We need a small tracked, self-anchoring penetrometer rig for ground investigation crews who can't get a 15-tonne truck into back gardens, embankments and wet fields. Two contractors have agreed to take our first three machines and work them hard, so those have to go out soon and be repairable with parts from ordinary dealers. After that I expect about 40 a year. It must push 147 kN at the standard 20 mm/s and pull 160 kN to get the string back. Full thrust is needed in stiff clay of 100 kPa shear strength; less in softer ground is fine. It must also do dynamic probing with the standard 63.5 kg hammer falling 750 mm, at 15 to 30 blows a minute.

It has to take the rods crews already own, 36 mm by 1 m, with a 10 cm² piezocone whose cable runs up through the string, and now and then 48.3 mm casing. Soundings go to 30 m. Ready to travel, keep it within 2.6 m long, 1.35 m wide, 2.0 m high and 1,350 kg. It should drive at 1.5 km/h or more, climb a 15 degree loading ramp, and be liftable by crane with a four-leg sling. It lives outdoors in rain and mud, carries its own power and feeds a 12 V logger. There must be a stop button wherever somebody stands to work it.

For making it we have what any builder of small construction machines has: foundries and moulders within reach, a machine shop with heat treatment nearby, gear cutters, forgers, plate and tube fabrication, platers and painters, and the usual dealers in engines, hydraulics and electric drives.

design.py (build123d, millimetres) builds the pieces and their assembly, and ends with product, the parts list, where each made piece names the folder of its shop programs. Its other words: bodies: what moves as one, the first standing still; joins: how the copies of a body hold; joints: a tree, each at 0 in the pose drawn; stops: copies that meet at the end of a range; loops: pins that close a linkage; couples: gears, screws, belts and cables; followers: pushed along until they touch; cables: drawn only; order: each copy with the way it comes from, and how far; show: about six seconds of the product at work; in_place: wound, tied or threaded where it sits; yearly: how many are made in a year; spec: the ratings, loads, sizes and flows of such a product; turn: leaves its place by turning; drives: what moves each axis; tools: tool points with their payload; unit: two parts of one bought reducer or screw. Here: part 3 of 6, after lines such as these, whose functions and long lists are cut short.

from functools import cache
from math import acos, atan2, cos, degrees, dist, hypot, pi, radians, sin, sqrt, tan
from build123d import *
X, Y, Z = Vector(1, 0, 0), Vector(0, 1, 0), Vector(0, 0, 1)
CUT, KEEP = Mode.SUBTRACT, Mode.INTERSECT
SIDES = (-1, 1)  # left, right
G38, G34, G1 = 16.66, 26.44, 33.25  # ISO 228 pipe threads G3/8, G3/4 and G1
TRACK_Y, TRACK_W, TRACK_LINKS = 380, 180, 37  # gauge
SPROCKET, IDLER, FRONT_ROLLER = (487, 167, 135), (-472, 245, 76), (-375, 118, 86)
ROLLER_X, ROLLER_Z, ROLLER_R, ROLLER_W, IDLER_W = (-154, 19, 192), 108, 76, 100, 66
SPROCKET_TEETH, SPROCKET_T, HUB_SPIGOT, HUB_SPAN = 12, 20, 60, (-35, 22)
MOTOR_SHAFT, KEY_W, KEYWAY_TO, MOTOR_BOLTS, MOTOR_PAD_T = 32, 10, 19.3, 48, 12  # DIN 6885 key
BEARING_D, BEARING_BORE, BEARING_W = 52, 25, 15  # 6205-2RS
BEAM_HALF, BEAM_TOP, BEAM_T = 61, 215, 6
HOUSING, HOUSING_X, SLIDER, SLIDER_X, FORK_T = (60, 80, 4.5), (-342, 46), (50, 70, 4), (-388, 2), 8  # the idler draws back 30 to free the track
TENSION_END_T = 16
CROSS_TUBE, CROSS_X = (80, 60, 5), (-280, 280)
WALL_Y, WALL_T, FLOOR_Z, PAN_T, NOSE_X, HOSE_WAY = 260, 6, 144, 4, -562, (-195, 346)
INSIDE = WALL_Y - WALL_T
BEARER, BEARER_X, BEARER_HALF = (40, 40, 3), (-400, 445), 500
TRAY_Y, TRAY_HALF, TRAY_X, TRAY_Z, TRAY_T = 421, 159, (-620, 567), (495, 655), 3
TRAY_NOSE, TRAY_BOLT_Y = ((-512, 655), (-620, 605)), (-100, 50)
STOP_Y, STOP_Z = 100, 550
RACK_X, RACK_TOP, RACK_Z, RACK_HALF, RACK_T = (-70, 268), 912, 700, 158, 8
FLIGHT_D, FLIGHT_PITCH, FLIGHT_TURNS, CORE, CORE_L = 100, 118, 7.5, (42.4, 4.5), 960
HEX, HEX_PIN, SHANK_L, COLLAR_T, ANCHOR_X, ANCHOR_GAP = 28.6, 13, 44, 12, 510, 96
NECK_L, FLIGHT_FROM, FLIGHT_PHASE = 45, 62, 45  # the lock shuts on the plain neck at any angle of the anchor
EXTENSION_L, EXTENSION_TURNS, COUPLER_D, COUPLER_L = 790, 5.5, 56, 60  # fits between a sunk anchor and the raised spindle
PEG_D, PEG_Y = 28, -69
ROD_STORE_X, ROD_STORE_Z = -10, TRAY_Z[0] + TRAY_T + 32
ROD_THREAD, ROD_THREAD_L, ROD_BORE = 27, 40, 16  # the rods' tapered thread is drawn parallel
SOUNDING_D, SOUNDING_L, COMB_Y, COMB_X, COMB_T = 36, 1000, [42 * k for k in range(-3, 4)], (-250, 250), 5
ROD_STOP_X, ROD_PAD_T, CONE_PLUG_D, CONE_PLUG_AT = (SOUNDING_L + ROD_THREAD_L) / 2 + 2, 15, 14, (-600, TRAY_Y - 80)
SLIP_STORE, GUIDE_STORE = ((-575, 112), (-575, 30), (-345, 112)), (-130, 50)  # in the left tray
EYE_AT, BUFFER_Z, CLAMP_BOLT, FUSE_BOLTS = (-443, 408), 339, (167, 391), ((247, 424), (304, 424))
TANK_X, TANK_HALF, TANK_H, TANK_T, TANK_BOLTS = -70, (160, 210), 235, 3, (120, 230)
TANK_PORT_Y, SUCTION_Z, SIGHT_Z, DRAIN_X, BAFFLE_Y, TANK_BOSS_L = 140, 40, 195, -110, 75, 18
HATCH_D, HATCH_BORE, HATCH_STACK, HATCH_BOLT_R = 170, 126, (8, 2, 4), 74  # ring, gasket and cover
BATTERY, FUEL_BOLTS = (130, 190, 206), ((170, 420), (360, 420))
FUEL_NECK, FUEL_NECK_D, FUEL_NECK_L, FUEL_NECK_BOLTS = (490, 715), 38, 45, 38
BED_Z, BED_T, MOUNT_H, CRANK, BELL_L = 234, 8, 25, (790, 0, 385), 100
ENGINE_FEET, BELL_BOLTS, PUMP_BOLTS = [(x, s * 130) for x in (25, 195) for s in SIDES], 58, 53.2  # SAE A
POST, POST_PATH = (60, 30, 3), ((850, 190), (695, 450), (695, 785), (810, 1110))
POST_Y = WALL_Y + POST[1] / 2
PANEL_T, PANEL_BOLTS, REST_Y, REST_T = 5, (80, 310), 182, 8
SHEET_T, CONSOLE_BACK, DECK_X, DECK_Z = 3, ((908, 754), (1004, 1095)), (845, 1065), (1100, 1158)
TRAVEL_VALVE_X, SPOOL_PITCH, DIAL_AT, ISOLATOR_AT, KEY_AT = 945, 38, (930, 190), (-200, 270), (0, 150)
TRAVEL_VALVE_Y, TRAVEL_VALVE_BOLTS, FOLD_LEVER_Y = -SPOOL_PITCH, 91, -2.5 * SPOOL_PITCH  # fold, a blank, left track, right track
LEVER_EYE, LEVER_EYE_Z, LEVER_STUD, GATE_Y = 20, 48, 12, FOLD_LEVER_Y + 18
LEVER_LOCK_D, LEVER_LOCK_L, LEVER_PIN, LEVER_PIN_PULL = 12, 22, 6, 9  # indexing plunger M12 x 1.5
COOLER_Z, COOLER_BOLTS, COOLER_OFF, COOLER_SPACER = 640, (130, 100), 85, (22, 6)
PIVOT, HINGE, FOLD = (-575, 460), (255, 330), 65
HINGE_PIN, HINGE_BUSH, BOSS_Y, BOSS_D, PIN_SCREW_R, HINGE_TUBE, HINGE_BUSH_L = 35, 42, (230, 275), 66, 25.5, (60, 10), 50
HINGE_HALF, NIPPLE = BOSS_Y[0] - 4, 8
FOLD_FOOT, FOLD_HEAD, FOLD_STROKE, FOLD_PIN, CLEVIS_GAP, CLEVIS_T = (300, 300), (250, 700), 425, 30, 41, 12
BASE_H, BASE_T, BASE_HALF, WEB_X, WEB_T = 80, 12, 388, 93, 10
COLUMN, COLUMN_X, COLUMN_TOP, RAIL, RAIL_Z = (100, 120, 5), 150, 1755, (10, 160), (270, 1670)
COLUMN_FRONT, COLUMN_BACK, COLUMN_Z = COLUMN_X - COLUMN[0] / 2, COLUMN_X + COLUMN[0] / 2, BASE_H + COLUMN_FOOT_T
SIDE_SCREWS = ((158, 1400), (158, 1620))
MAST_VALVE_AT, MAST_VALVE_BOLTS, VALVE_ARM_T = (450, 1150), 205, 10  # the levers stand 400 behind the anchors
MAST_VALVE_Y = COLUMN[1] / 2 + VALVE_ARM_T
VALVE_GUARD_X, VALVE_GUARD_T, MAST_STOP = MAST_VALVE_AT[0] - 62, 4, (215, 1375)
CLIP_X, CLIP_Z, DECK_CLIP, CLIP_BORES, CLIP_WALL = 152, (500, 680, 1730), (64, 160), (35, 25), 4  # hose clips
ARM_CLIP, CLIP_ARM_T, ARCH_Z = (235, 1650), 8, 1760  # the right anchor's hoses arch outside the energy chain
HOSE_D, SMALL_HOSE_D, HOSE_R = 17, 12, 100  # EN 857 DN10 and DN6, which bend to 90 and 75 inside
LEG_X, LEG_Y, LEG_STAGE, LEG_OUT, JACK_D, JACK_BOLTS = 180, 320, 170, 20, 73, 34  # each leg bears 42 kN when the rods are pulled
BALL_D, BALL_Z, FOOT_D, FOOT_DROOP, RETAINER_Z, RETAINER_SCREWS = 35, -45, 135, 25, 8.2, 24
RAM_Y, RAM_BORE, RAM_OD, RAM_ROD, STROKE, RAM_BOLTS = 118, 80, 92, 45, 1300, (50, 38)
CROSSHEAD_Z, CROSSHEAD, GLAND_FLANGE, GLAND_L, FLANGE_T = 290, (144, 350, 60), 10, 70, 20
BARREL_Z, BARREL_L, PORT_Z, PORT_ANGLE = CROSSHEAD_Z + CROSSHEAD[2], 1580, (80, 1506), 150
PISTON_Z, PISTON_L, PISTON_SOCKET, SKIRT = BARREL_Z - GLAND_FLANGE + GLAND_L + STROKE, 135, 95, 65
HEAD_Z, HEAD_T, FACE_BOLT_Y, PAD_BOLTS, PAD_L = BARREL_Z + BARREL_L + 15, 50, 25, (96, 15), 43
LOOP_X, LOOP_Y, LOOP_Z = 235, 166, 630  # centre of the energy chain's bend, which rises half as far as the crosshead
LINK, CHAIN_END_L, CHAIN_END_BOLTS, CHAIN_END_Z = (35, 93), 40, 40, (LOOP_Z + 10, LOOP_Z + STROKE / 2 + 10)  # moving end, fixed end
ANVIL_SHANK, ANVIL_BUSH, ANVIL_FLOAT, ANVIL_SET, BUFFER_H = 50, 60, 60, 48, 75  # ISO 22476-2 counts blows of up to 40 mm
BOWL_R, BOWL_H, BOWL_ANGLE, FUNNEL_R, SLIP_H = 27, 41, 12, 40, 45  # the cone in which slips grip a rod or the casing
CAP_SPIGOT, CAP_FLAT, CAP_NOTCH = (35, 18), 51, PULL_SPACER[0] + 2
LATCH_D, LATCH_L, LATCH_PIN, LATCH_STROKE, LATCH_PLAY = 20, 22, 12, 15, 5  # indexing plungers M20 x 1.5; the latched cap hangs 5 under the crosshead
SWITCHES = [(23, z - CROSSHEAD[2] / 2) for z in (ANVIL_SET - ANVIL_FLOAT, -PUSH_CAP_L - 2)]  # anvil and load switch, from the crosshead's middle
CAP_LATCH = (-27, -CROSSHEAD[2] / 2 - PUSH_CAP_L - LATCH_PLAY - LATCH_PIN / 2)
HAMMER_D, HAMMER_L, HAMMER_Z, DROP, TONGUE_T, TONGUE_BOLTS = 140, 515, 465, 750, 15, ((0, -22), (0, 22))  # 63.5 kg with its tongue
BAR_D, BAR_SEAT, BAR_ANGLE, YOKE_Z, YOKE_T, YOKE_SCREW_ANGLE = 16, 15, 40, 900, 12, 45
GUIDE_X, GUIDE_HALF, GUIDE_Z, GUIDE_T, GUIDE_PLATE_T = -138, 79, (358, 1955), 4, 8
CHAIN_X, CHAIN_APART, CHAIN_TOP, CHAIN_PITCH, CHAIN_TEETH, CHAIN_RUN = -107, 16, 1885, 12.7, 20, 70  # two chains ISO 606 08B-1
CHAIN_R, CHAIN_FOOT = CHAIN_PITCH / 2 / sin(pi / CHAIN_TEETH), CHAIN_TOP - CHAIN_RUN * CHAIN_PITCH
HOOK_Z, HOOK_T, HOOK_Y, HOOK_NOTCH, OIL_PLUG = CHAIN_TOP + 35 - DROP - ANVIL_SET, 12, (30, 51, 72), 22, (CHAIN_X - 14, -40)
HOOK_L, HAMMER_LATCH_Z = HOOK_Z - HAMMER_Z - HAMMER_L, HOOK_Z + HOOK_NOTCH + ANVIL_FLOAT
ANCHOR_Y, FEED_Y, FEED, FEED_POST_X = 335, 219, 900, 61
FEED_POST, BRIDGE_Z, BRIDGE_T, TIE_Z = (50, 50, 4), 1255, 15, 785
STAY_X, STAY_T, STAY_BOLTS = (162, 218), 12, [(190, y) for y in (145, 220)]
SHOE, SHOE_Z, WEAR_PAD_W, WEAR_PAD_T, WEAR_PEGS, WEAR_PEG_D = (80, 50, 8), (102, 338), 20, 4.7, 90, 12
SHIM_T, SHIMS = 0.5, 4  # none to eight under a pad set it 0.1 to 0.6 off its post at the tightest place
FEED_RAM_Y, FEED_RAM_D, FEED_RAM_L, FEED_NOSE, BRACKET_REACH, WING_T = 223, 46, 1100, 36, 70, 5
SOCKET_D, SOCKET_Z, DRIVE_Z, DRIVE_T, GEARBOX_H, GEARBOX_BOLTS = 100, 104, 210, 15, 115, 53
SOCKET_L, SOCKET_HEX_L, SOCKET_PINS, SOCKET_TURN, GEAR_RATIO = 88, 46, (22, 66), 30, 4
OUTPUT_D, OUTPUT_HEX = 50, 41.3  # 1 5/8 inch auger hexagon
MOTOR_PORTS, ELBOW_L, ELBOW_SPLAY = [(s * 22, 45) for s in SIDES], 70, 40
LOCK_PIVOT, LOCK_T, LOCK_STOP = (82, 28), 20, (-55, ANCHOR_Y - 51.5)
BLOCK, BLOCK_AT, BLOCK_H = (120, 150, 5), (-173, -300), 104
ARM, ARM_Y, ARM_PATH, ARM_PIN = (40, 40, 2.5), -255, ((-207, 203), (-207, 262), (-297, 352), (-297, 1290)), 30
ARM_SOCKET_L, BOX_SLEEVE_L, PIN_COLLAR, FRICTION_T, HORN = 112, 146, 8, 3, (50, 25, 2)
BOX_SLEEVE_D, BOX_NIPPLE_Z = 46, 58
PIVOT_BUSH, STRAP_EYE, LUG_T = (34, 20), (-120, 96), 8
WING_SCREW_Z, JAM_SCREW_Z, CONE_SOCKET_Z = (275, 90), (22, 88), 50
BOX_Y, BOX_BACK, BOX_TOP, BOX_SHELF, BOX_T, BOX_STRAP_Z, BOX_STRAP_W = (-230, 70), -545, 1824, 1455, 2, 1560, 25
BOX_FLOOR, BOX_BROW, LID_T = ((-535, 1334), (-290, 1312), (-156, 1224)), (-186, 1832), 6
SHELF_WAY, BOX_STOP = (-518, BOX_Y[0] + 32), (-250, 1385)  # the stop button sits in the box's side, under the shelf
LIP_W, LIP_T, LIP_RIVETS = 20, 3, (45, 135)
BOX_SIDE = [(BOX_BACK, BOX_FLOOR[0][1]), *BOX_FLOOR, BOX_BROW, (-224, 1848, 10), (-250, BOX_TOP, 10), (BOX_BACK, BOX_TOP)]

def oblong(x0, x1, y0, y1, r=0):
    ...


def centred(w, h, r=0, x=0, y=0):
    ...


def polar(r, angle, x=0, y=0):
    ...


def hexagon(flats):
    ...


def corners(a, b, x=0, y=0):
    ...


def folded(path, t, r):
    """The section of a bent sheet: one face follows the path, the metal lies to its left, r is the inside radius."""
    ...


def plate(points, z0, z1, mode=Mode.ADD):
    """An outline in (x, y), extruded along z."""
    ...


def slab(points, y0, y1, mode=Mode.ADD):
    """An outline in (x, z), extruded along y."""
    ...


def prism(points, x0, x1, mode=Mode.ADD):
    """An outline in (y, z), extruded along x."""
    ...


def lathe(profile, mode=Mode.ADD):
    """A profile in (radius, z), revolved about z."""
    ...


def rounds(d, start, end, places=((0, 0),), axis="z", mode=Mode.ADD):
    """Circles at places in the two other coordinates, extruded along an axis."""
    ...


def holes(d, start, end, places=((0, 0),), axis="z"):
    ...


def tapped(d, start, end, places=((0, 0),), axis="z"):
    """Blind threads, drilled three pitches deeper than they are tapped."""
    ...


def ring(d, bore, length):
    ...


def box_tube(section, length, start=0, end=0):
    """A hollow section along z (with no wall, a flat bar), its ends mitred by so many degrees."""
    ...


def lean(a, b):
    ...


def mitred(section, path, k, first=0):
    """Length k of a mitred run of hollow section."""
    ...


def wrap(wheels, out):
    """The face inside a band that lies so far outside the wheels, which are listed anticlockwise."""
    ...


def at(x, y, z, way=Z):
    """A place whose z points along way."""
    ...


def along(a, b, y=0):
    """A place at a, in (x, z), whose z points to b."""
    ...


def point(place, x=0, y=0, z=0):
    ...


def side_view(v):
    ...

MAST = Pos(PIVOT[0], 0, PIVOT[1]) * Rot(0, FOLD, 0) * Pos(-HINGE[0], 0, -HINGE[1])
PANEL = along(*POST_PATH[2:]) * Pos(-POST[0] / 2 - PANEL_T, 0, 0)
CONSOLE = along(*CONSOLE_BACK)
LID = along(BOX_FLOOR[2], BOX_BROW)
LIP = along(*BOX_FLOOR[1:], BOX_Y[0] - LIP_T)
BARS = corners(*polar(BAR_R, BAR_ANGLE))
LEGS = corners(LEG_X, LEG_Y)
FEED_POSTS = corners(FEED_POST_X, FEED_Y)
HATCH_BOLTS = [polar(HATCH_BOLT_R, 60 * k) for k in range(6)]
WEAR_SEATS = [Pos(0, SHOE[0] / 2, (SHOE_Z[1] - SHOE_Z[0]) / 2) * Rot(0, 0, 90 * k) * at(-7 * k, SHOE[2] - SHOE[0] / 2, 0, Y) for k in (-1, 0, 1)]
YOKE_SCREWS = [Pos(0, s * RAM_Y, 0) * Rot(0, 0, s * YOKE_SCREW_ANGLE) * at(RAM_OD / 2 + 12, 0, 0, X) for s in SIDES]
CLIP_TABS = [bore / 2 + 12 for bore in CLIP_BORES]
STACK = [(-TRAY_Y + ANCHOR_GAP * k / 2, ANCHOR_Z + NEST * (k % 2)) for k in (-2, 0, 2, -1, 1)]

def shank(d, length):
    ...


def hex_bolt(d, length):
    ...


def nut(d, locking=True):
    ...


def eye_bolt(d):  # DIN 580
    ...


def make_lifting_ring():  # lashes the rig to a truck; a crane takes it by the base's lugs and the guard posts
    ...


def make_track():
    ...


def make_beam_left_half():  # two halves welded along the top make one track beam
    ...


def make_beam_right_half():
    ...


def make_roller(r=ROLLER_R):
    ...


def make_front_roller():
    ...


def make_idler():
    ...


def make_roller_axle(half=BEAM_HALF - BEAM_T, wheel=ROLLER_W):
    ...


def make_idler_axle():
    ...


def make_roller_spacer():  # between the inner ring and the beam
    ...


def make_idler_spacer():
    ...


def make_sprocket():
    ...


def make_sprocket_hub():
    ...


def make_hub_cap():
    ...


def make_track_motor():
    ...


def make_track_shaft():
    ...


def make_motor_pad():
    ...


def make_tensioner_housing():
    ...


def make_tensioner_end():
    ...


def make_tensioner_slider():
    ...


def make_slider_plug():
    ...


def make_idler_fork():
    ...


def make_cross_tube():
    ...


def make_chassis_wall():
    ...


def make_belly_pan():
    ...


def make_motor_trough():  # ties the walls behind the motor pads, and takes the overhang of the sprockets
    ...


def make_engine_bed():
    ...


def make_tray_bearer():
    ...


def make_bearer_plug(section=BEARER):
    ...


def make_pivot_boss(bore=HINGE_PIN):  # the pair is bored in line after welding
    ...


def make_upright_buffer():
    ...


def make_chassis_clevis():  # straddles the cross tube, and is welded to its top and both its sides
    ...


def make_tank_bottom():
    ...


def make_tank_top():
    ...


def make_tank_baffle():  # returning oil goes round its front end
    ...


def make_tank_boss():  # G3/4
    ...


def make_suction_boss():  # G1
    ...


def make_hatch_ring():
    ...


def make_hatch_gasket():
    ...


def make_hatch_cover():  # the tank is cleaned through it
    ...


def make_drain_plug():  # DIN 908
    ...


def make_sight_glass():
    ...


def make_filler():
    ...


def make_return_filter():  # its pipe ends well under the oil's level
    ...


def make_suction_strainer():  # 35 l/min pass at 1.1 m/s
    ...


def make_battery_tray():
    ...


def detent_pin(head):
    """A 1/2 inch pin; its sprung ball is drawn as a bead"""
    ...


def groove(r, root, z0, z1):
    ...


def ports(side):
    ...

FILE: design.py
def make_hammer_tongue():  # the chains pass beside its arm, and its hole on one bar keeps the hammer from turning
    with BuildPart() as p:
        plate([(22, -40, 15), (22, 40, 15), (-45, 73, 10), (CHAIN_X - 6, 73, 2), (CHAIN_X - 6, 51, 2), (-78, 51, 3), (-78, -15, 15), (-22, -40, 15)], 0, TONGUE_T)
        holes(13, 0, TONGUE_T, TONGUE_BOLTS)
        holes(BAR_D + 1.5, 0, TONGUE_T, [BARS[2]])
    return p.part


def make_hammer_hook(stock=0):  # its beak is case-hardened and ground; the latch enters the notch in its back
    (tip, root, back), face, top = HOOK_Y, HOOK_L - stock, HOOK_L + HOOK_NOTCH + 20
    with BuildPart() as p:
        prism([(root, TONGUE_T), (back, TONGUE_T), (back, top, 3), (root - 5, top, 6), (tip, HOOK_L + 20, 6), (tip, face, 4), (root, face, 3)], CHAIN_X - HOOK_T / 2, CHAIN_X + HOOK_T / 2)
        prism(centred(26, LATCH_PIN + 4, 3, back, HOOK_L + HOOK_NOTCH), CHAIN_X - HOOK_T, CHAIN_X + HOOK_T, CUT)
    return p.part


def make_hammer_bar():
    with BuildPart() as p:
        rounds(BAR_D, 0, HEAD_Z - BARREL_Z + 2 * BAR_SEAT - 2)
    return p.part


def make_bar_yoke(screws=True):  # hooks round both barrels, and backs the bars on which the hammer lies in travel
    rams, t = [(0, s * RAM_Y) for s in SIDES], YOKE_T / 2
    with BuildPart() as p:
        plate([(24, -RAM_Y), (87, -66, 10), (87, 66, 10), (24, RAM_Y)], -t, t)
        rounds(RAM_OD + 22, -t, t, rams)
        for d, places in ((RAM_OD + 0.4, rams), (HAMMER_D + 8, [(0, 0)]), (BAR_D + 0.6, BARS[1::2])):
            holes(d, -t, t, places)
        tip = polar(80, 125, 0, RAM_Y)
        plate([(26, -RAM_Y), (26, RAM_Y), (0, RAM_Y), tip, (-80, RAM_Y), (-80, -RAM_Y), (tip[0], -tip[1]), (0, -RAM_Y)], -t, t, CUT)
        if screws:
            with Locations(*YOKE_SCREWS):
                Hole(3, 14)
    return p.part


def make_hammer_guide():
    lip = -CROSSHEAD[0] / 2
    with BuildPart() as p:
        plate(folded([(lip, GUIDE_HALF), (GUIDE_X, GUIDE_HALF), (GUIDE_X, -GUIDE_HALF), (lip, -GUIDE_HALF)], GUIDE_T, 4), *GUIDE_Z)
        prism(centred(11, 25, 5, 0, CHAIN_FOOT - 3), GUIDE_X, GUIDE_X + GUIDE_T, CUT)  # the stud is moved in this slot to tension the chain
        holes(LATCH_D + 0.5, 0, GUIDE_HALF, [(CHAIN_X, HAMMER_LATCH_Z)], "y")
    return p.part


def make_guide_cap():  # roofs the chain wheel and leaves the hook its way; the chains are oiled through its screw's hole
    with BuildPart() as p:
        plate(oblong(GUIDE_X + GUIDE_T, -CROSSHEAD[0] / 2 - GUIDE_PLATE_T, GUIDE_T - GUIDE_HALF, HOOK_Y[0] - 6, 5), -GUIDE_PLATE_T, 0)
        holes(8, -GUIDE_PLATE_T, 0, [OIL_PLUG])
    return p.part


def make_guide_foot():  # the cone cable passes between its two tongues
    with BuildPart() as p:
        prism(oblong(GUIDE_T - GUIDE_HALF, GUIDE_HALF - GUIDE_T, -25, 110, 4), -GUIDE_PLATE_T, 0)
        for (y, z), half in ((SWITCHES[1], 15), (CAP_LATCH, 19)):
            prism(oblong(y - half, y + half, z - half, 0, 7), -GUIDE_PLATE_T, 0)
        holes(11, -GUIDE_PLATE_T, 0, [(s * FACE_BOLT_Y, 0) for s in SIDES], "x")
        holes(12.3, -GUIDE_PLATE_T, 0, SWITCHES, "x")
        holes(LATCH_D + 0.5, -GUIDE_PLATE_T, 0, [CAP_LATCH], "x")
    return p.part


def make_anvil_switch():  # senses the push cap across 2 mm
    with BuildPart() as p:
        rounds(12, CAP_FLAT + 2 - CROSSHEAD[0] / 2 - GUIDE_PLATE_T, 0)
        rounds(17, 0, 18)
        rounds(9, 0, 22, [(0, 11)], "y")
    return p.part


def make_load_switch():  # loses sight of the latched cap as a rod lifts it against the crosshead
    return make_anvil_switch()


def make_strap_lug():
    with BuildPart() as p:
        plate([(-10, GUIDE_HALF - STRAP_EYE[1]), (10, GUIDE_HALF - STRAP_EYE[1]), (10, 10, 8), (-10, 10, 8)], -LUG_T / 2, LUG_T / 2)
        holes(8.3, -LUG_T, LUG_T)
    return p.part


def make_guide_head():
    bolt = HEAD_Z + HEAD_T / 2 - CHAIN_TOP
    with BuildPart() as p:
        prism(oblong(GUIDE_T - GUIDE_HALF, GUIDE_HALF - GUIDE_T, -55, bolt + 16, 4), -GUIDE_PLATE_T, 0)
        holes(11, -GUIDE_PLATE_T, 0, [(s * FACE_BOLT_Y, bolt) for s in SIDES], "x")
        holes(31.8, -GUIDE_PLATE_T, 0, axis="x")
        holes(8, -GUIDE_PLATE_T, 0, [(0, s * 40) for s in SIDES], "x")
    return p.part


def make_hammer_motor():
    with BuildPart() as p:
        plate([(0, -40, 32), (68, 0, 11), (0, 40, 32), (-68, 0, 11)], 0, 12)
        lathe([(0, -5), (15.75, -5), (15.75, 0), (30, 0), (30, 125, 5), (0, 125)])
        holes(9, 0, 12, [(s * 40, 0) for s in SIDES])
        holes(16.1, -5, 40)
    return p.part


def make_hammer_shaft():
    end = CHAIN_X + CROSSHEAD[0] / 2 - 12
    with BuildPart() as p:
        rounds(16, end, 39.9)
        plate(oblong(0, 10, -2.5, 2.5), end + 2, end + 26)
    return p.part


def chain_sprocket(hub_from, rims):
    rounds(40, hub_from, CHAIN_APART)
    for z in rims:
        rounds(2 * CHAIN_R + 4, z - 3.5, z + 3.5)
    for d, r in ((8.8, CHAIN_R), (10, CHAIN_R + 2)):  # roller seats and flanks
        holes(d, -20, 20, [polar(r, 360 * k / CHAIN_TEETH) for k in range(CHAIN_TEETH)])
    holes(16, -20, 20)


def make_chain_idler():
    with BuildPart() as p:
        chain_sprocket(0.1, [CHAIN_APART])
    return p.part


def make_chain_wheel():
    with BuildPart() as p:
        chain_sprocket(-CHAIN_APART, [s * CHAIN_APART for s in SIDES])
        plate(oblong(0, 10.3, -2.5, 2.5), -20, 20, CUT)
        holes(6, -20, 0, axis="x")
    return p.part


def make_set_screw():
    with BuildPart() as p:
        shank(6, 12)
        plate(hexagon(3), -3, 0, CUT)
    return p.part


def make_chain_stud():
    long = CHAIN_X + CHAIN_APART - GUIDE_X - GUIDE_T + 1.8
    with BuildPart() as p:
        lathe([(0, 0), (7.5, 0), (7.97, 0.5), (7.97, long), (13, long), (13, long + 4), (0, long + 4)])
        tapped(10, 0, 19)
    return p.part


def make_chain_spacer():
    return ring(26, 16.2, CHAIN_X - CHAIN_APART - GUIDE_X - GUIDE_T - 5.7)


def make_chain():
    span = CHAIN_TOP - CHAIN_FOOT
    wheels = [(0, 0, CHAIN_R), (-span, 0, CHAIN_R)]
    bend = [polar(CHAIN_R, 360 * k / CHAIN_TEETH - 90) for k in range(1, CHAIN_TEETH // 2)]
    with BuildPart() as p:
        for s in SIDES:
            extrude(Pos(0, 0, s * 3.9) * wrap(wheels, 5.9), 4, dir=Z * s)
        extrude(wrap(wheels, -5.9), 10, both=True, mode=CUT)
        rounds(8.51, -3.9, 3.9, [(-k * CHAIN_PITCH, s * CHAIN_R) for k in range(CHAIN_RUN + 1) for s in SIDES] + bend + [(-span - x, y) for x, y in bend])
    return p.part


def make_chain_dog():  # a hardened bar, carried at each end by an attachment link
    with BuildPart() as p:
        rounds(14, 7.95 - CHAIN_APART, CHAIN_APART - 7.95)
    return p.part


# Anchor feeds: two fixed posts a side, tied to each other and to the column, on which a carriage runs in padded shoes.
def make_feed_post():
    return box_tube(FEED_POST, BRIDGE_Z - STAY_T - BASE_T)


def make_post_cap():
    with BuildPart() as p:
        plate(centred(FEED_POST[0] - 3, FEED_POST[1] - 3, 5), -STAY_T, 0)
        holes(16, -STAY_T, 0)
    return p.part


def make_post_stay():
    (front, back), side = STAY_X, COLUMN[1] / 2
    with BuildPart() as p:
        plate([(front - 30, side), (COLUMN_BACK - 5, side), (back, side + 45, 20), (back, 245, 8), (front, 245, 8), (front, side + 45, 20)], -STAY_T / 2, STAY_T / 2)
        holes(16, -STAY_T, STAY_T, STAY_BOLTS)
    return p.part


def make_post_bridge():  # the feed cylinder rises through its notch, and the energy chain through its bay
    inner, bay, (front, back) = FEED_Y - FEED_POST[1] / 2, LOOP_Y + LINK[1] / 2 + 12, STAY_X
    with BuildPart() as p:
        plate([(-91, inner, 6), (95, inner, 6), (95, bay, 8), (front, bay, 8), (front, 120, 8), (back, 120, 8), (back, 245, 20), (160, 283, 20), (-60, 283, 10), (-91, 255, 10)],
              -BRIDGE_T / 2, BRIDGE_T / 2)
        holes(FEED_RAM_D + 14, -BRIDGE_T, BRIDGE_T, [(0, FEED_RAM_Y)])
        plate(centred(FEED_RAM_D + 14, 40, 0, 0, FEED_RAM_Y - 20), -BRIDGE_T, BRIDGE_T, CUT)
        holes(17.5, -BRIDGE_T, BRIDGE_T, STAY_BOLTS + FEED_POSTS[2:])
    return p.part


def make_post_tie():  # makes the posts twist as one; the open sides of the shoes pass it
    with BuildPart() as p:
        slab(centred(90, 84, 4), -STAY_T, 0)
    return p.part


def make_feed_shoe():
    (w, h, wall), long = SHOE, SHOE_Z[1] - SHOE_Z[0]
    with BuildPart() as p:
        plate(oblong(-w / 2, w / 2, 0, h), 0, long)
        plate(oblong(wall - w / 2, w / 2 - wall, wall, h), 0, long, CUT)
        with Locations(*(seat * Pos(0, s * WEAR_PEGS, 0) for seat in WEAR_SEATS for s in SIDES)):
            Hole(WEAR_PEG_D / 2, wall)
    return p.part


def make_wear_pad():  # its pegs sit in the shoe; it is shimmed or changed with the carriage lifted off the posts
    with BuildPart() as p:
        plate(centred(WEAR_PAD_W, SHOE_Z[1] - SHOE_Z[0]), 0, WEAR_PAD_T)
        rounds(WEAR_PEG_D - 0.1, WEAR_PAD_T - 12, 0, [(0, s * WEAR_PEGS) for s in SIDES])
    return p.part


def make_pad_shim():
    with BuildPart() as p:
        plate(centred(WEAR_PAD_W, SHOE_Z[1] - SHOE_Z[0], 2), 0, SHIM_T)
        holes(WEAR_PEG_D + 0.3, 0, SHIM_T, [(0, s * WEAR_PEGS) for s in SIDES])
    return p.part


def make_drive_plate():  # the origin lies on the spindle, y points outward
    shoes, ram = FEED_Y + SHOE[0] / 2 - ANCHOR_Y, FEED_RAM_Y - ANCHOR_Y
    with BuildPart() as p:
        rounds(200, -DRIVE_T, 0)
        plate(oblong(-106, 106, shoes, 5), -DRIVE_T, 0)
        plate(oblong(-106, 106, -100, shoes), -DRIVE_T, 0, CUT)
        plate(oblong(-33, 33, ram - 27, 0, 12), -DRIVE_T, 0)
        holes(FEED_NOSE, -DRIVE_T, 0, [(0, ram)])
        holes(80.3, -DRIVE_T, 0)
        holes(11, -DRIVE_T, 0, corners(GEARBOX_BOLTS, GEARBOX_BOLTS))
    return p.part


def make_carriage_wing():  # braces the drive plate on a shoe
    half, out = (DRIVE_Z - DRIVE_T - SHOE_Z[0]) / 2, FEED_POST_X + SHOE[0] / 2
    with BuildPart() as p:
        plate(folded([(SOCKET_D / 2 + 3, 0), (out, 0), (out, -100)], WING_T, 6), -half, half)
        holes(8, 0, WING_T, [(78, s * 34) for s in SIDES], "y")
    return p.part


def make_feed_barrel():  # screwed into the drive plate by its nose
    with BuildPart() as p:
        rounds(FEED_RAM_D, 0, FEED_RAM_L)
        shank(FEED_NOSE, DRIVE_T)
        holes(25.1, -DRIVE_T, FEED_RAM_L - 100)
        holes(8, FEED_RAM_L - 16, FEED_RAM_L, [(0, s * 12) for s in SIDES])
    return p.part


def make_feed_rod():  # stands on the base; both ports are in its foot
    with BuildPart() as p:
        rounds(25, 0, DRIVE_Z + FEED_RAM_L - 100 - BASE_H)
        plate(hexagon(27), 0, 70)
        shank(12, BASE_T)
    return p.part


def make_hose_bracket():
    with BuildPart() as p:
        prism(folded([(-22, 0), (BRACKET_REACH - WING_T, 0), (BRACKET_REACH - WING_T, -36)], WING_T, 5), -22, 22)
        holes(9, 0, WING_T, [(0, s * 12) for s in SIDES])
        holes(6, 0, BRACKET_REACH, [(s * 12, -25) for s in SIDES], "y")
    return p.part


def make_gearbox():
    bore = OUTPUT_D / 2 + 0.05
    with BuildPart() as p:
        lathe([(bore, -8), (40, -8), (40, 0), (88, 0), (88, 26, 3), (84, 28), (84, 62), (87, 64), (87, 100, 6), (72, GEARBOX_H), (41.3, GEARBOX_H),
               (41.3, 107), (22.05, 107), (22.05, 61), (66, 61), (66, 29.9), (bore, 29.9)])
        holes(15, 70, GEARBOX_H, [polar(84, 45 * k + 22.5) for k in range(8)])  # pockets of its own tie bolts
        holes(10, 0, 20, corners(GEARBOX_BOLTS, GEARBOX_BOLTS))
        holes(12, GEARBOX_H - 20, GEARBOX_H, [(s * PUMP_BOLTS, 0) for s in SIDES])
    return p.part


def make_gearbox_output():  # its hexagon turns the socket and its end pushes it; the pin has play in it and only keeps the socket on
    with BuildPart() as p:
        plate(hexagon(OUTPUT_HEX), SOCKET_Z + SOCKET_HEX_L - DRIVE_Z, -14)
        rounds(OUTPUT_D - 0.03, -14, 30)
        rounds(126, 30, 60)
        holes(13, -30, 30, [(0, SOCKET_Z + SOCKET_PINS[1] - DRIVE_Z)], "y")
    return p.part


def make_gearbox_sun():
    with BuildPart() as p:
        rounds(44, 60.2, 106)
        holes(MOTOR_SHAFT, 68, 106)
        plate(oblong(0, KEYWAY_TO, -KEY_W / 2, KEY_W / 2), 68, 106, CUT)
    return p.part


def make_anchor_motor():  # SAE A flange
    with BuildPart() as p:
        plate([(0, -58, 44), (92, 0, 12), (0, 58, 44), (-92, 0, 12)], 0, 14)
        rounds(82.55, -6, 0)
        plate(centred(82, 88, 8), 14, 85)
        lathe([(0, 85), (43, 85), (43, 135, 6), (0, 135)])
        holes(G38, 32, 44, MOTOR_PORTS, "y")
        holes(13.5, 0, 14, [(s * PUMP_BOLTS, 0) for s in SIDES])
        holes(MOTOR_SHAFT + 0.1, -6, 60)
    return p.part


def make_hose_elbow():
    with BuildPart() as p:
        rounds(G38, -11, 0)
        rounds(24, 0, 26)
        plate(hexagon(22), 26, 33)
        with Locations(Pos(0, 0, 14) * Rot(90 - ELBOW_SPLAY, 0, 0)):
            Cylinder(7, ELBOW_L, align=(Align.CENTER, Align.CENTER, Align.MIN))
            with Locations((0, 0, ELBOW_L - 18)):
                Cylinder(HOSE_D / 2 + 2.5, 36)
    return p.part


def make_anchor_motor_shaft():
    with BuildPart() as p:
        rounds(MOTOR_SHAFT - 0.02, -47, 59.9)
        plate(oblong(0, KEYWAY_TO - 0.3, 0.01 - KEY_W / 2, KEY_W / 2 - 0.01), -44, -12)
    return p.part


def socket_blank():
    """As turned, with a relief for the broach's chips over the ledge"""
    r, lower, upper = SOCKET_D / 2, HEX / 2, OUTPUT_HEX / 2
    with BuildPart() as p:
        lathe([(lower, 0), (r - 2, 0), (r, 2), (r, SOCKET_L - 1), (r - 1, SOCKET_L), (upper + 1, SOCKET_L), (upper, SOCKET_L - 1),
               *groove(upper, OUTPUT_D / 2, SOCKET_HEX_L + 4, SOCKET_HEX_L)[:3], (lower, SOCKET_HEX_L)])
    return p.part


def make_anchor_socket():  # the pin's knob lies open on a flat, within the socket's own circle
    r = SOCKET_D / 2
    with BuildPart() as p:
        add(socket_blank())
        plate(hexagon(OUTPUT_HEX + 0.3), SOCKET_HEX_L, SOCKET_L, CUT)
        plate(hexagon(HEX + 0.4), 0, SOCKET_HEX_L, CUT)
        plate(oblong(-r, r, -r, -COUPLER_D / 2), 0, SOCKET_HEX_L, CUT)
        holes(HEX_PIN, -r, r, [(0, SOCKET_PINS[0])], "y")
        holes(16, COUPLER_D / 2, r, [(0, SOCKET_PINS[0])], "y")
        holes(12, -r, r, [(0, SOCKET_PINS[1])], "y")
    return p.part


def make_socket_pin():
    with BuildPart() as p:
        rounds(12, -45, 45)
    return p.part


def make_anchor_pin():  # two fingers hook behind its knob
    return detent_pin([(0, -20), (12, -20, 1), (12, -16, 1), (4, -15), (4, -2), (8, -2), (8, 0)])


# Swing arm and instrument box
def make_arm_block():
    with BuildPart() as p:
        add(box_tube(BLOCK, BLOCK_H))
        holes(13, -BLOCK[1], 0, [(-LEG_X - BLOCK_AT[0], BLOCK_H / 2)], "y")
        holes(9, -BLOCK[0], 0, [(-LEG_Y - BLOCK_AT[1], z) for z in JAM_SCREW_Z], "x")
    return p.part


def make_arm_block_cap():
    with BuildPart() as p:
        plate(oblong(-BLOCK[0] / 2 - 4, BLOCK[0] / 2, -BLOCK[1] / 2, BLOCK[1] / 2, 7), 0, 6)
        holes(JACK_D + 1, 0, 6, [(-LEG_X - BLOCK_AT[0], -LEG_Y - BLOCK_AT[1])])
        holes(40.3, 0, 6, [(ARM_PATH[0][0] - BLOCK_AT[0], ARM_Y - BLOCK_AT[1])])
    return p.part


def pivot_sleeve(d, long):
    r = PIVOT_BUSH[0] / 2
    with BuildPart() as p:
        lathe([(r, 0.5), (r + 0.5, 0), (d / 2 - 0.5, 0), (d / 2, 0.5), (d / 2, long - 0.5), (d / 2 - 0.5, long), (r + 0.5, long), (r, long - 0.5)])
    return p.part


def make_arm_socket():
    return pivot_sleeve(40, ARM_SOCKET_L)


def make_box_sleeve():
    with BuildPart() as p:
        add(pivot_sleeve(BOX_SLEEVE_D, BOX_SLEEVE_L))
        holes(NIPPLE, -BOX_SLEEVE_D, 0, [(0, BOX_NIPPLE_Z)], "x")
    return p.part


def make_pivot_bush():  # ISO 3547
    return ring(PIVOT_BUSH[0] + 0.06, ARM_PIN, PIVOT_BUSH[1])


def make_arm_pin(long=ARM_SOCKET_L + BASE_T):
    r, end = ARM_PIN / 2 - 0.05, PIN_COLLAR + long + 2 * FRICTION_T - 1
    with BuildPart() as p:
        lathe([(0, -25), (16.3, -25), (17.3, -24), (17.3, 0), (27, 0), (27, PIN_COLLAR), (r, PIN_COLLAR), (r, end - 1), (r - 1, end), (0, end)])
        tapped(12, end, end - 22)
    return p.part

def make_box_pin():
    return make_arm_pin(BOX_SLEEVE_L)


def make_friction_washer():
    return ring(44, ARM_PIN + 0.3, FRICTION_T)


def make_arm_root():
    return mitred(ARM, ARM_PATH, 0)


def make_arm_crank():
    return mitred(ARM, ARM_PATH, 1)


def make_arm_tube():
    with BuildPart() as p:
        add(mitred(ARM, ARM_PATH, 2))
        holes(9, -ARM[1], 0, [(0, WING_SCREW_Z[0])], "y")
        holes(10, -ARM[1], 0, [(-4, 14)], "y")  # vents the closed tube for welding
    return p.part


def make_cable_horn():
    with BuildPart() as p:
        add(box_tube(HORN, 108))
        holes(9, 0, HORN[0], [(0, WING_SCREW_Z[1])], "x")
        holes(16.2, -HORN[0], HORN[0], [(0, CONE_SOCKET_Z)], "x")
    return p.part


def make_cone_socket():  # takes the cone's plug from below
    with BuildPart() as p:
        lathe([(0, -46), (5.05, -46), (5.05, -60), (8, -60), (8, 0), (10, 0), (10, 4), (6, 8), (0, 8)])
    return p.part


def wing_screw(length):  # DIN 316
    with BuildPart() as p:
        lathe([(0, 0), (8, 0), (6, 10), (0, 10)])
        slab([(-7, 1), (7, 1), (23, 11, 5), (15, 23, 5), (2, 9), (-2, 9), (-15, 23, 5), (-23, 11, 5)], -2, 2)
        shank(8, length)
    return p.part


def make_cable_ring():
    with BuildPart() as p:
        add(ring(54, 38, 6))
        plate(oblong(25, 30, -20, 20), 0, 6, CUT)
    return p.part


def make_box_hood():
    near, far = BOX_Y
    with BuildPart() as p:
        plate(folded([(BOX_BACK, far - BOX_T), (BOX_BACK, near), (-140, near)], BOX_T, 3), 1200, 1860)
        slab(BOX_SIDE, near, far, KEEP)
        holes(4, near, near + BOX_T, [side_view(point(LIP, -LIP_W / 2 - 2, 0, z)) for z in LIP_RIVETS], "y")
    return p.part


def make_box_lip():  # stiffens the side along the sloping floor
    with BuildPart() as p:
        slab(oblong(-LIP_W, 0, LIP_RIVETS[0] - 10, LIP_RIVETS[1] + 10, 3), 0, LIP_T)
        holes(4, 0, LIP_T, [(-LIP_W / 2 - 2, z) for z in LIP_RIVETS], "y")
    return p.part


def make_box_side():
    with BuildPart() as p:
        slab(BOX_SIDE, -BOX_T, 0)
        holes(22.3, -BOX_T, 0, [BOX_STOP], "y")
    return p.part


def make_box_floor():
    with BuildPart() as p:
        slab(folded([(BOX_BACK + 6, BOX_FLOOR[0][1] + 2), *((x - 2, z + 2) for x, z in BOX_FLOOR[1:])], BOX_T, 3), BOX_Y[0] + BOX_T, BOX_Y[1] - BOX_T)
        with Locations(socket_place(), switch_place()):
            Hole(11.15, 10)
    return p.part


def socket_place():
    return along((BOX_BACK + 6, BOX_FLOOR[0][1] + 2), (BOX_FLOOR[1][0] - 2, BOX_FLOOR[1][1] + 2), BOX_Y[0] + 32) * at(0, 0, 175, X)


def make_box_roof():
    with BuildPart() as p:
        plate(oblong(BOX_BACK + BOX_T, -190, BOX_Y[0] + BOX_T, BOX_Y[1] - BOX_T, 3), 0, BOX_T)
    return p.part


def make_box_shelf():
    with BuildPart() as p:
        add(make_box_roof())
        holes(6.6, 0, BOX_T, [(-260, sum(BOX_Y) / 2 + s * 110) for s in SIDES])
        holes(30, 0, BOX_T, [SHELF_WAY])
    return p.part


def make_box_doubler():
    with BuildPart() as p:
        slab([(BOX_BACK + 6, BOX_FLOOR[0][1] + 3, 2), (-272, BOX_FLOOR[1][1] + 2, 2), (-272, BOX_SHELF, 2), (BOX_BACK + 6, BOX_SHELF, 2)], -BOX_T, 0)
    return p.part


def make_box_lid():
    with BuildPart() as p:
        prism(oblong(*BOX_Y, 15, 565, 8), 0, LID_T)
    return p.part


def make_box_bumper():
    a, b = (side_view(point(LID, LID_T, 0, z)) for z in (400, 490))
    with BuildPart() as p:
        slab([a, b, (GUIDE_X, b[1], 3), (GUIDE_X, a[1], 3)], -5, 5)
    return p.part


def make_box_strap():  # one turn round box and lid, and on to a sewn eye each side of the hammer guide
    lid = point(LID, LID_T).X + (BOX_STRAP_Z - point(LID, LID_T).Z) * tan(radians(lean(BOX_FLOOR[2], BOX_BROW)))
    eyes = [(STRAP_EYE[0], s * STRAP_EYE[1]) for s in SIDES]
    with BuildPart() as p:
        plate(oblong(BOX_BACK - 2, lid + 2, BOX_Y[0] - 2, BOX_Y[1] + 2, 2), 0, BOX_STRAP_W)
        with BuildSketch():
            for y, eye in zip(BOX_Y, eyes):
                SlotCenterPoint((Vector(lid + 1, y) + Vector(eye)) / 2, eye, 2)
        extrude(amount=BOX_STRAP_W)
        rounds(12, 0, BOX_STRAP_W, eyes)
        holes(8.3, 0, BOX_STRAP_W, eyes)
        plate(oblong(BOX_BACK, lid, *BOX_Y), 0, BOX_STRAP_W, CUT)
    return p.part


def make_strap_pin():
    with BuildPart() as p:
        lathe([(0, -40), (3, -40), (4, -38), (4, 0), (8, 0), (8, 3), (5, 5), (5, 16), (11, 18), (11, 23, 2), (0, 23)])
    return p.part


def make_lever_pin():  # its own spring shoots it whenever the lever comes back to neutral
    r, tip = LEVER_PIN / 2, -LEVER_LOCK_L - LEVER_PIN_PULL
    with BuildPart() as p:
        lathe([(0, tip), (r - 0.5, tip), (r, tip + 0.5), (r, 6), (7, 6), (7, 14), (11.5, 17), (11.5, 25, 4), (0, 25)])
    return p.part


def make_box_buckle():
    with BuildPart() as p:
        slab(centred(44, 52, 14), -8, 0)
        slab(centred(18, 27, 3), -8, 0, CUT)
    return p.part


def switch_place():
    return along(*((x - 2, z + 2) for x, z in BOX_FLOOR[1:]), BOX_Y[0] + 60) * at(0, 0, 115, X)


def make_rotary_switch():
    with BuildPart() as p:
        lathe([(0, -30), (11, -30), (11, 0), (15, 0), (15, 10, 2), (0, 10)])
        plate(centred(28, 8, 3), 10, 26)
    return p.part


def make_logger():
    with BuildPart() as p:
        slab([(30, 0), (30, 32, 6), (-190, 36, 6), (-215, 250, 6), (-238, 248, 6), (-225, 0)], -138, 138)
        plate(oblong(-160, -40, -120, 120, 4), 31, 40, CUT)
        holes(6, 0, 16, [(0, s * 110) for s in SIDES])
    return p.part


def make_cable_socket():
    with BuildPart() as p:
        rounds(22, -14, 0)
        slab([(-38, 0), (38, 0), (38, 62, 6), (-10, 62, 10), (-38, 35, 10)], -26, 26)
    return p.part


def make_cable_plug():
    with BuildPart() as p:
        lathe([(0, 0), (14, 0), (14, 22), (11, 24), (11, 60), (8, 70), (0, 70)])
    return p.part


def placed(piece, places):
    return [place * piece for place in places]


def pair(x, y, z, frame=Pos()):
    """Left and right, turned alike."""
    return [frame * Pos(x, s * y, z) for s in SIDES]


def outward(x, y, z, frame=Pos()):
    """Left and right, each with its z pointing away from the middle."""
    return [frame * at(x, s * y, z, Y * s) for s in SIDES]


def flipped(z):
    """Left and right on the mast, for a flat piece that is drawn on the right."""
    return [MAST * Pos(0, 0, z) * Rot(90 - 90 * s, 0, 0) for s in SIDES]


def each(frames, *places):
    return [frame * place for frame in frames for place in places]


if __name__ == "__main__":
    tracks, trays = pair(0, TRACK_Y, 0), pair(0, TRAY_Y, 0)
    wheels = [(*IDLER[:2], IDLER_W, SLIDER[1] / 2 + FORK_T), (*FRONT_ROLLER[:2], ROLLER_W, BEAM_HALF), *((x, ROLLER_Z, ROLLER_W, BEAM_HALF) for x in ROLLER_X)]
    axles = [at(x, 0, z, Y) for x, z, *_ in wheels]
    bearings = each(tracks, *(q for x, z, w, _ in wheels for q in outward(x, w / 2 - BEARING_W, z)))
    axle_ends = each(tracks, *(q for x, z, _, half in wheels for q in outward(x, half, z)))
    sprockets, motor_pads = outward(SPROCKET[0], TRACK_Y, SPROCKET[1]), outward(SPROCKET[0], WALL_Y, SPROCKET[1])
    tensioners = each(tracks, at(0, 0, IDLER[1], X))
    pivots = outward(PIVOT[0], BOSS_Y[1], PIVOT[1])
    clevises = [at(FOLD_FOOT[0], 0, FOLD_FOOT[1], -Y), MAST * at(FOLD_HEAD[0], 0, FOLD_HEAD[1], -Y)]
    clevis_half = CLEVIS_GAP / 2 + CLEVIS_T
    tank, engine, bell = Pos(TANK_X, 0, FLOOR_Z), Pos(*CRANK), at(*CRANK, -X)
    tank_ports = [*pair(0, TANK_PORT_Y, TANK_H, tank), tank * at(-TANK_HALF[0], 0, SIGHT_Z, -X), tank * at(DRAIN_X, 0, 0, -Z), tank * at(TANK_HALF[0], 0, SUCTION_Z, X)]
    tank_mouths, hatches = each(tank_ports, Pos(0, 0, TANK_BOSS_L)), [tank * Pos(0, 0, TANK_H + sum(HATCH_STACK[:k])) for k in range(4)]
    posts = [[along(a, b, s * POST_Y) for s in SIDES] for a, b in zip(POST_PATH, POST_PATH[1:])]
    post_feet = pair(POST_PATH[0][0], POST_Y, POST_PATH[0][1])
    cooler = Pos(POST_PATH[1][0] - POST[0] / 2 - SHEET_T, 0, COOLER_Z)
    panel_bolts = [PANEL * at(0, s * POST_Y, z, -X) for s in SIDES for z in PANEL_BOLTS]
    tray_bolts = [Pos(x, s * (TRAY_Y + y), TRAY_Z[0]) for s in SIDES for x in BEARER_X for y in TRAY_BOLT_Y]
    racks = [Pos(x, -TRAY_Y, 0) for x in RACK_X]
    peg = (TRAY_X[1] - TRAY_T - 8, PEG_Y - TRAY_Y, TRAY_Z[0] + TRAY_T + FLIGHT_D / 2)
    leads = [at(ANCHOR_X, *STACK[k], -X) for k in (0, 3)]
    extensions = [at(ANCHOR_X, *STACK[k], -X) for k in (1, 2, 4)] + [at(*peg, X) * Pos(0, 0, -EXTENSION_L) * Rot(0, 0, 180)]
    couplers, flight_start = each(extensions, at(0, 0, EXTENSION_L, -Z)), Pos(0, 0, FLIGHT_FROM) * Rot(0, 0, FLIGHT_PHASE)
    rods = [at(ROD_STORE_X - way * (SOUNDING_L - ROD_THREAD_L) / 2, TRAY_Y + y, ROD_STORE_Z - 0.5, X * way) for y, way in zip(COMB_Y, (1, -1, 1, -1))]
    rod_stops = [Pos(ROD_STORE_X, TRAY_Y, TRAY_Z[0] + TRAY_T) * Rot(0, 0, a) * Pos(ROD_STOP_X, 0, 0) for a in (0, 180)]
    mast_valve = MAST * at(MAST_VALVE_AT[0], MAST_VALVE_Y, MAST_VALVE_AT[1], Y)
    jacks = [MAST * Pos(x, y, 0) for x, y in LEGS]
    jack_rods = [MAST * Pos(x, y, -LEG_OUT * (x > 0)) for x, y in LEGS]
    feet = each(jack_rods, Pos(0, 0, BALL_Z) * Rot(0, -FOOT_DROOP, 0))
    rams = pair(0, RAM_Y, 0, MAST)
    glands, pistons = each(rams, Pos(0, 0, BARREL_Z - GLAND_FLANGE)), each(rams, Pos(0, 0, PISTON_Z))
    ram_ports = [ram * Pos(0, 0, BARREL_Z) * port for ram, s in zip(rams, SIDES) for port in ports(s)]
    face, crosshead_mid, head_mid = CROSSHEAD[0] / 2, CROSSHEAD_Z + CROSSHEAD[2] / 2, HEAD_Z + HEAD_T / 2
    guide_pads = [MAST * Pos(face, s * PAD_BOLTS[0], crosshead_mid) * Rot(90 - 90 * s, 0, 0) for s in SIDES]
    anvil, chain = MAST * Pos(0, 0, CROSSHEAD_Z - ANVIL_FLOAT), MAST * at(CHAIN_X, 0, CHAIN_TOP, X)
    hammer_motor, chain_stud = MAST * at(-face, 0, CHAIN_TOP, X), MAST * at(GUIDE_X + GUIDE_T + 2, 0, CHAIN_FOOT, X)
    carriages = [MAST * Pos(0, s * ANCHOR_Y, 0) * Rot(0, 0, 90 - 90 * s) for s in SIDES]
    feeds, gearboxes = each(carriages, Pos(0, FEED_RAM_Y - ANCHOR_Y, 0)), each(carriages, Pos(0, 0, DRIVE_Z))
    shoes = each(carriages, *(Pos(s * (FEED_POST_X + SHOE[0] / 2), FEED_Y - ANCHOR_Y, SHOE_Z[0]) * Rot(0, 0, 90 * s) for s in SIDES))
    brackets = each(feeds, Pos(0, 0, DRIVE_Z + FEED_RAM_L))
    big_clips = [q for z in CLIP_Z for q in outward(CLIP_X + CLIP_TABS[0], COLUMN[1] / 2, z, MAST)][:-1] + [
        MAST * at(COLUMN_BACK + CLIP_ARM_T, ARM_CLIP[0] - CLIP_TABS[0], ARM_CLIP[1], X) * Rot(0, 0, 90)]
    small_clips = [MAST * Pos(DECK_CLIP[0], s * (DECK_CLIP[1] - CLIP_TABS[1]), BASE_H) * Rot(0, 0, -90 * s) for s in SIDES]
    feed_clips = each(outward(12, FEED_RAM_Y + BRACKET_REACH, DRIVE_Z + FEED_RAM_L - 25, MAST), Rot(0, 0, 180))
    chain_ends = [MAST * Pos(LOOP_X + s * HOSE_R, LOOP_Y, z) * Rot(0, 0, 90 - 90 * s) for s, z in zip(SIDES, CHAIN_END_Z)]
    fuel_neck, fold_lever = Pos(FUEL_NECK[0], TRAY_Y - TRAY_HALF + TRAY_T, FUEL_NECK[1]), Pos(TRAVEL_VALVE_X, FOLD_LEVER_Y, DECK_Z[1] - SHEET_T)
    lever_lock = fold_lever * at(0, -LEVER_EYE / 2, LEVER_EYE_Z, -Y)
    slips = [at(x, y - TRAY_Y, TRAY_Z[0] + TRAY_T + SLIP_H, -Z) for x, y in SLIP_STORE]
    side_screws = [MAST * at(x, -COLUMN[1] / 2, z, -Y) for x, z in SIDE_SCREWS]
    switches = [MAST * at(-face - GUIDE_PLATE_T, y, crosshead_mid + z, -X) for y, z in SWITCHES]
    latches = [MAST * at(-face - GUIDE_PLATE_T, CAP_LATCH[0], crosshead_mid + CAP_LATCH[1], -X), MAST * at(CHAIN_X, GUIDE_HALF - GUIDE_T + LATCH_L, HAMMER_LATCH_Z, Y)]
    anchor_motors, sockets = each(gearboxes, Pos(0, 0, GEARBOX_H)), each(carriages, Pos(0, 0, SOCKET_Z) * Rot(0, 0, SOCKET_TURN))
    lock_pivots = pair(LOCK_PIVOT[0], ANCHOR_Y + LOCK_PIVOT[1], BASE_H + LOCK_T, MAST)
    arm = [MAST * along(a, b, ARM_Y) for a, b in zip(ARM_PATH, ARM_PATH[1:])]
    arm_pins = [MAST * at(ARM_PATH[0][0], ARM_Y, ARM_PATH[0][1], -Z), MAST * Pos(ARM_PATH[3][0], ARM_Y, ARM_PATH[3][1])]
    horns = [arm[2] * at(-ARM[0] / 2, 0, 580, -X), arm[2] * at(-8, (ARM[1] + HORN[1]) / 2, 610, X)]
    arm_nuts = [arm[2] * at(0, -ARM[1] / 2, WING_SCREW_Z[0], -Y), horns[1] * at(HORN[0] / 2, 0, WING_SCREW_Z[1], X)]
    jam_screws = [MAST * at(-LEG_X - JACK_D / 2, -LEG_Y, BASE_H + z, -X) for z in JAM_SCREW_Z]
    arm_seats = each(arm_pins, Pos(0, 0, PIN_COLLAR))
    arm_tails = [seat * Pos(0, 0, FRICTION_T + long) for seat, long in zip(arm_seats, (ARM_SOCKET_L + BASE_T, BOX_SLEEVE_L))]
    keepers = each(clevises, Pos(0, 0, clevis_half)) + each(arm_tails, Pos(0, 0, FRICTION_T))
    battery = Pos(CLAMP_BOLT[0], 20 + BATTERY[1] / 2 - INSIDE, FLOOR_Z)
    panel_parts = [Pos(DIAL_AT[0], -DIAL_AT[1], DECK_Z[1]), at(TRAY_X[0], TRAY_Y + STOP_Y, STOP_Z, -X), Pos(*DIAL_AT, DECK_Z[1]), CONSOLE * at(0, *ISOLATOR_AT, X)]
    key, mast_stop = CONSOLE * at(0, *KEY_AT, X), MAST * at(VALVE_GUARD_X + VALVE_GUARD_T, *MAST_STOP, X)
    logger, box_stop = MAST * Pos(-260, sum(BOX_Y) / 2, BOX_SHELF), MAST * at(BOX_STOP[0], BOX_Y[1], BOX_STOP[1], Y)

    assembly = Compound(children=[
        *placed(make_cross_tube(), [at(x, BEAM_HALF - TRACK_Y, FLOOR_Z + CROSS_TUBE[1] / 2, Y) for x in CROSS_X]),  # Cross tube
        *placed(make_chassis_wall(), pair(0, WALL_Y - WALL_T / 2, 0)),  # Chassis wall
        Pos() * make_belly_pan(),  # Belly pan-1
        Pos() * make_motor_trough(),  # Motor trough-1
        Pos() * make_engine_bed(),  # Engine bed-1
        *placed(make_tray_bearer(), [at(x, -BEARER_HALF, TRAY_Z[0] - BEARER[1] / 2, Y) for x in BEARER_X]),  # Tray bearer
        *placed(make_bearer_plug(), [q for x in BEARER_X for q in outward(x, BEARER_HALF, TRAY_Z[0] - BEARER[1] / 2)]),  # Bearer plug
        *placed(make_pivot_boss(), outward(PIVOT[0], BOSS_Y[0], PIVOT[1])),  # Pivot boss
        *placed(make_motor_pad(), motor_pads),  # Motor pad
        *placed(make_chassis_clevis(), each(clevises[:1], Pos(0, 0, CLEVIS_GAP / 2), Pos(0, 0, -clevis_half))),  # Chassis clevis
        *placed(make_beam_left_half(), tracks),  # Beam left half
        *placed(make_beam_right_half(), tracks),  # Beam right half
        *placed(make_tensioner_housing(), each(tensioners, Pos(0, 0, HOUSING_X[0]))),  # Tensioner housing
        *placed(make_tensioner_end(), each(tensioners, Pos(0, 0, HOUSING_X[1]))),  # Tensioner end
        *placed(make_tensioner_slider(), each(tensioners, Pos(0, 0, SLIDER_X[0]))),  # Tensioner slider
        *placed(make_slider_plug(), each(tensioners, Pos(0, 0, SLIDER_X[1]))),  # Slider plug
        *placed(hex_bolt(16, 100), each(tensioners, Pos(0, 0, SLIDER_X[1] + 108))),  # Tension screw
        *placed(nut(16, False), each(tensioners, Pos(0, 0, HOUSING_X[1] + TENSION_END_T))),  # Tension lock nut
        *placed(make_idler_fork(), each(tracks, *outward(IDLER[0], SLIDER[1] / 2, IDLER[1]))),  # Idler fork
        *placed(make_idler(), each(tracks, axles[0])),  # Idler
        *placed(make_front_roller(), each(tracks, axles[1])),  # Front roller
        *placed(make_roller(), each(tracks, *axles[2:])),  # Roller
        *placed(make_idler_axle(), each(tracks, axles[0])),  # Idler axle
        *placed(make_roller_axle(), each(tracks, *axles[1:])),  # Roller axle
        *placed(ring(33.6, BEARING_BORE, BEARING_W), bearings),  # Bearing inner ring
        *placed(ring(BEARING_D, 34.1, BEARING_W), bearings),  # Bearing outer ring
        *placed(make_idler_spacer(), each(tracks, *outward(IDLER[0], IDLER_W / 2, IDLER[1]))),  # Idler spacer
        *placed(make_roller_spacer(), each(tracks, *(q for x, z, w, _ in wheels[1:] for q in outward(x, w / 2, z)))),  # Roller spacer
        *placed(ring(24, 13, 2.5), axle_ends),  # Axle washer
        *placed(hex_bolt(12, 25), each(axle_ends, Pos(0, 0, 2.5))),  # Axle bolt
        *placed(make_track_motor(), each(motor_pads, Pos(0, 0, MOTOR_PAD_T))),  # Track motor
        *placed(hex_bolt(12, 30), each(motor_pads, *(Pos(x, y, MOTOR_PAD_T + 16) for x, y in corners(MOTOR_BOLTS, MOTOR_BOLTS)))),  # Track motor bolt
        *placed(make_track_shaft(), sprockets),  # Track motor shaft
        *placed(make_sprocket_hub(), sprockets),  # Sprocket hub
        *placed(make_sprocket(), sprockets),  # Sprocket
        *placed(make_hub_cap(), each(sprockets, Pos(0, 0, HUB_SPAN[1]))),  # Hub cap
        *placed(hex_bolt(12, 30), each(sprockets, Pos(0, 0, HUB_SPAN[1] + 6))),  # Hub bolt
        *placed(make_track(), tracks),  # Track
        *placed(eye_bolt(12), outward(EYE_AT[0], WALL_Y, EYE_AT[1])),  # Lifting eye
        *placed(eye_bolt(12), each(post_feet, at(0, 0, -12, -Z) * Rot(0, 0, 90))),  # Towing eye
        *placed(make_lifting_ring(), outward(EYE_AT[0] - 21, WALL_Y + 27.6, EYE_AT[1] - 13)),  # Lifting ring
        *placed(nut(12), [at(EYE_AT[0], s * INSIDE, EYE_AT[1], -Y * s) for s in SIDES]),  # Lifting eye nut
        at(NOSE_X, 0, BUFFER_Z, -X) * make_upright_buffer(),  # Upright buffer-1
        at(NOSE_X + PAN_T, 0, BUFFER_Z, X) * hex_bolt(12, 25),  # Buffer bolt-1
        tank * make_tank_bottom(),  # Tank bottom-1
        tank * make_tank_top(),  # Tank top-1
        tank * Pos(0, BAFFLE_Y, 0) * make_tank_baffle(),  # Tank baffle-1
        *placed(make_tank_boss(), tank_ports[:4]),  # Tank boss
        tank_ports[4] * make_suction_boss(),  # Suction boss-1
        tank_mouths[0] * make_filler(),  # Filler-1
        tank_mouths[1] * make_return_filter(),  # Return filter-1
        tank_mouths[2] * make_sight_glass(),  # Sight glass-1
        tank_mouths[3] * make_drain_plug(),  # Drain plug-1
        tank_mouths[4] * make_suction_strainer(),  # Suction strainer-1
        hatches[0] * make_hatch_ring(),  # Hatch ring-1
        hatches[1] * make_hatch_gasket(),  # Hatch gasket-1
        hatches[2] * make_hatch_cover(),  # Hatch cover-1
        *placed(hex_bolt(6, 12), [hatches[3] * Pos(x, y, 0) for x, y in HATCH_BOLTS]),  # Hatch bolt
        *placed(hex_bolt(8, 20), [tank * Pos(x, y, TANK_T) for x, y in corners(*TANK_BOLTS)]),  # Tank bolt
        *placed(nut(8), [tank * at(x, y, -PAN_T, -Z) for x, y in corners(*TANK_BOLTS)]),  # Tank nut
        battery * make_battery_tray(),  # Battery tray-1
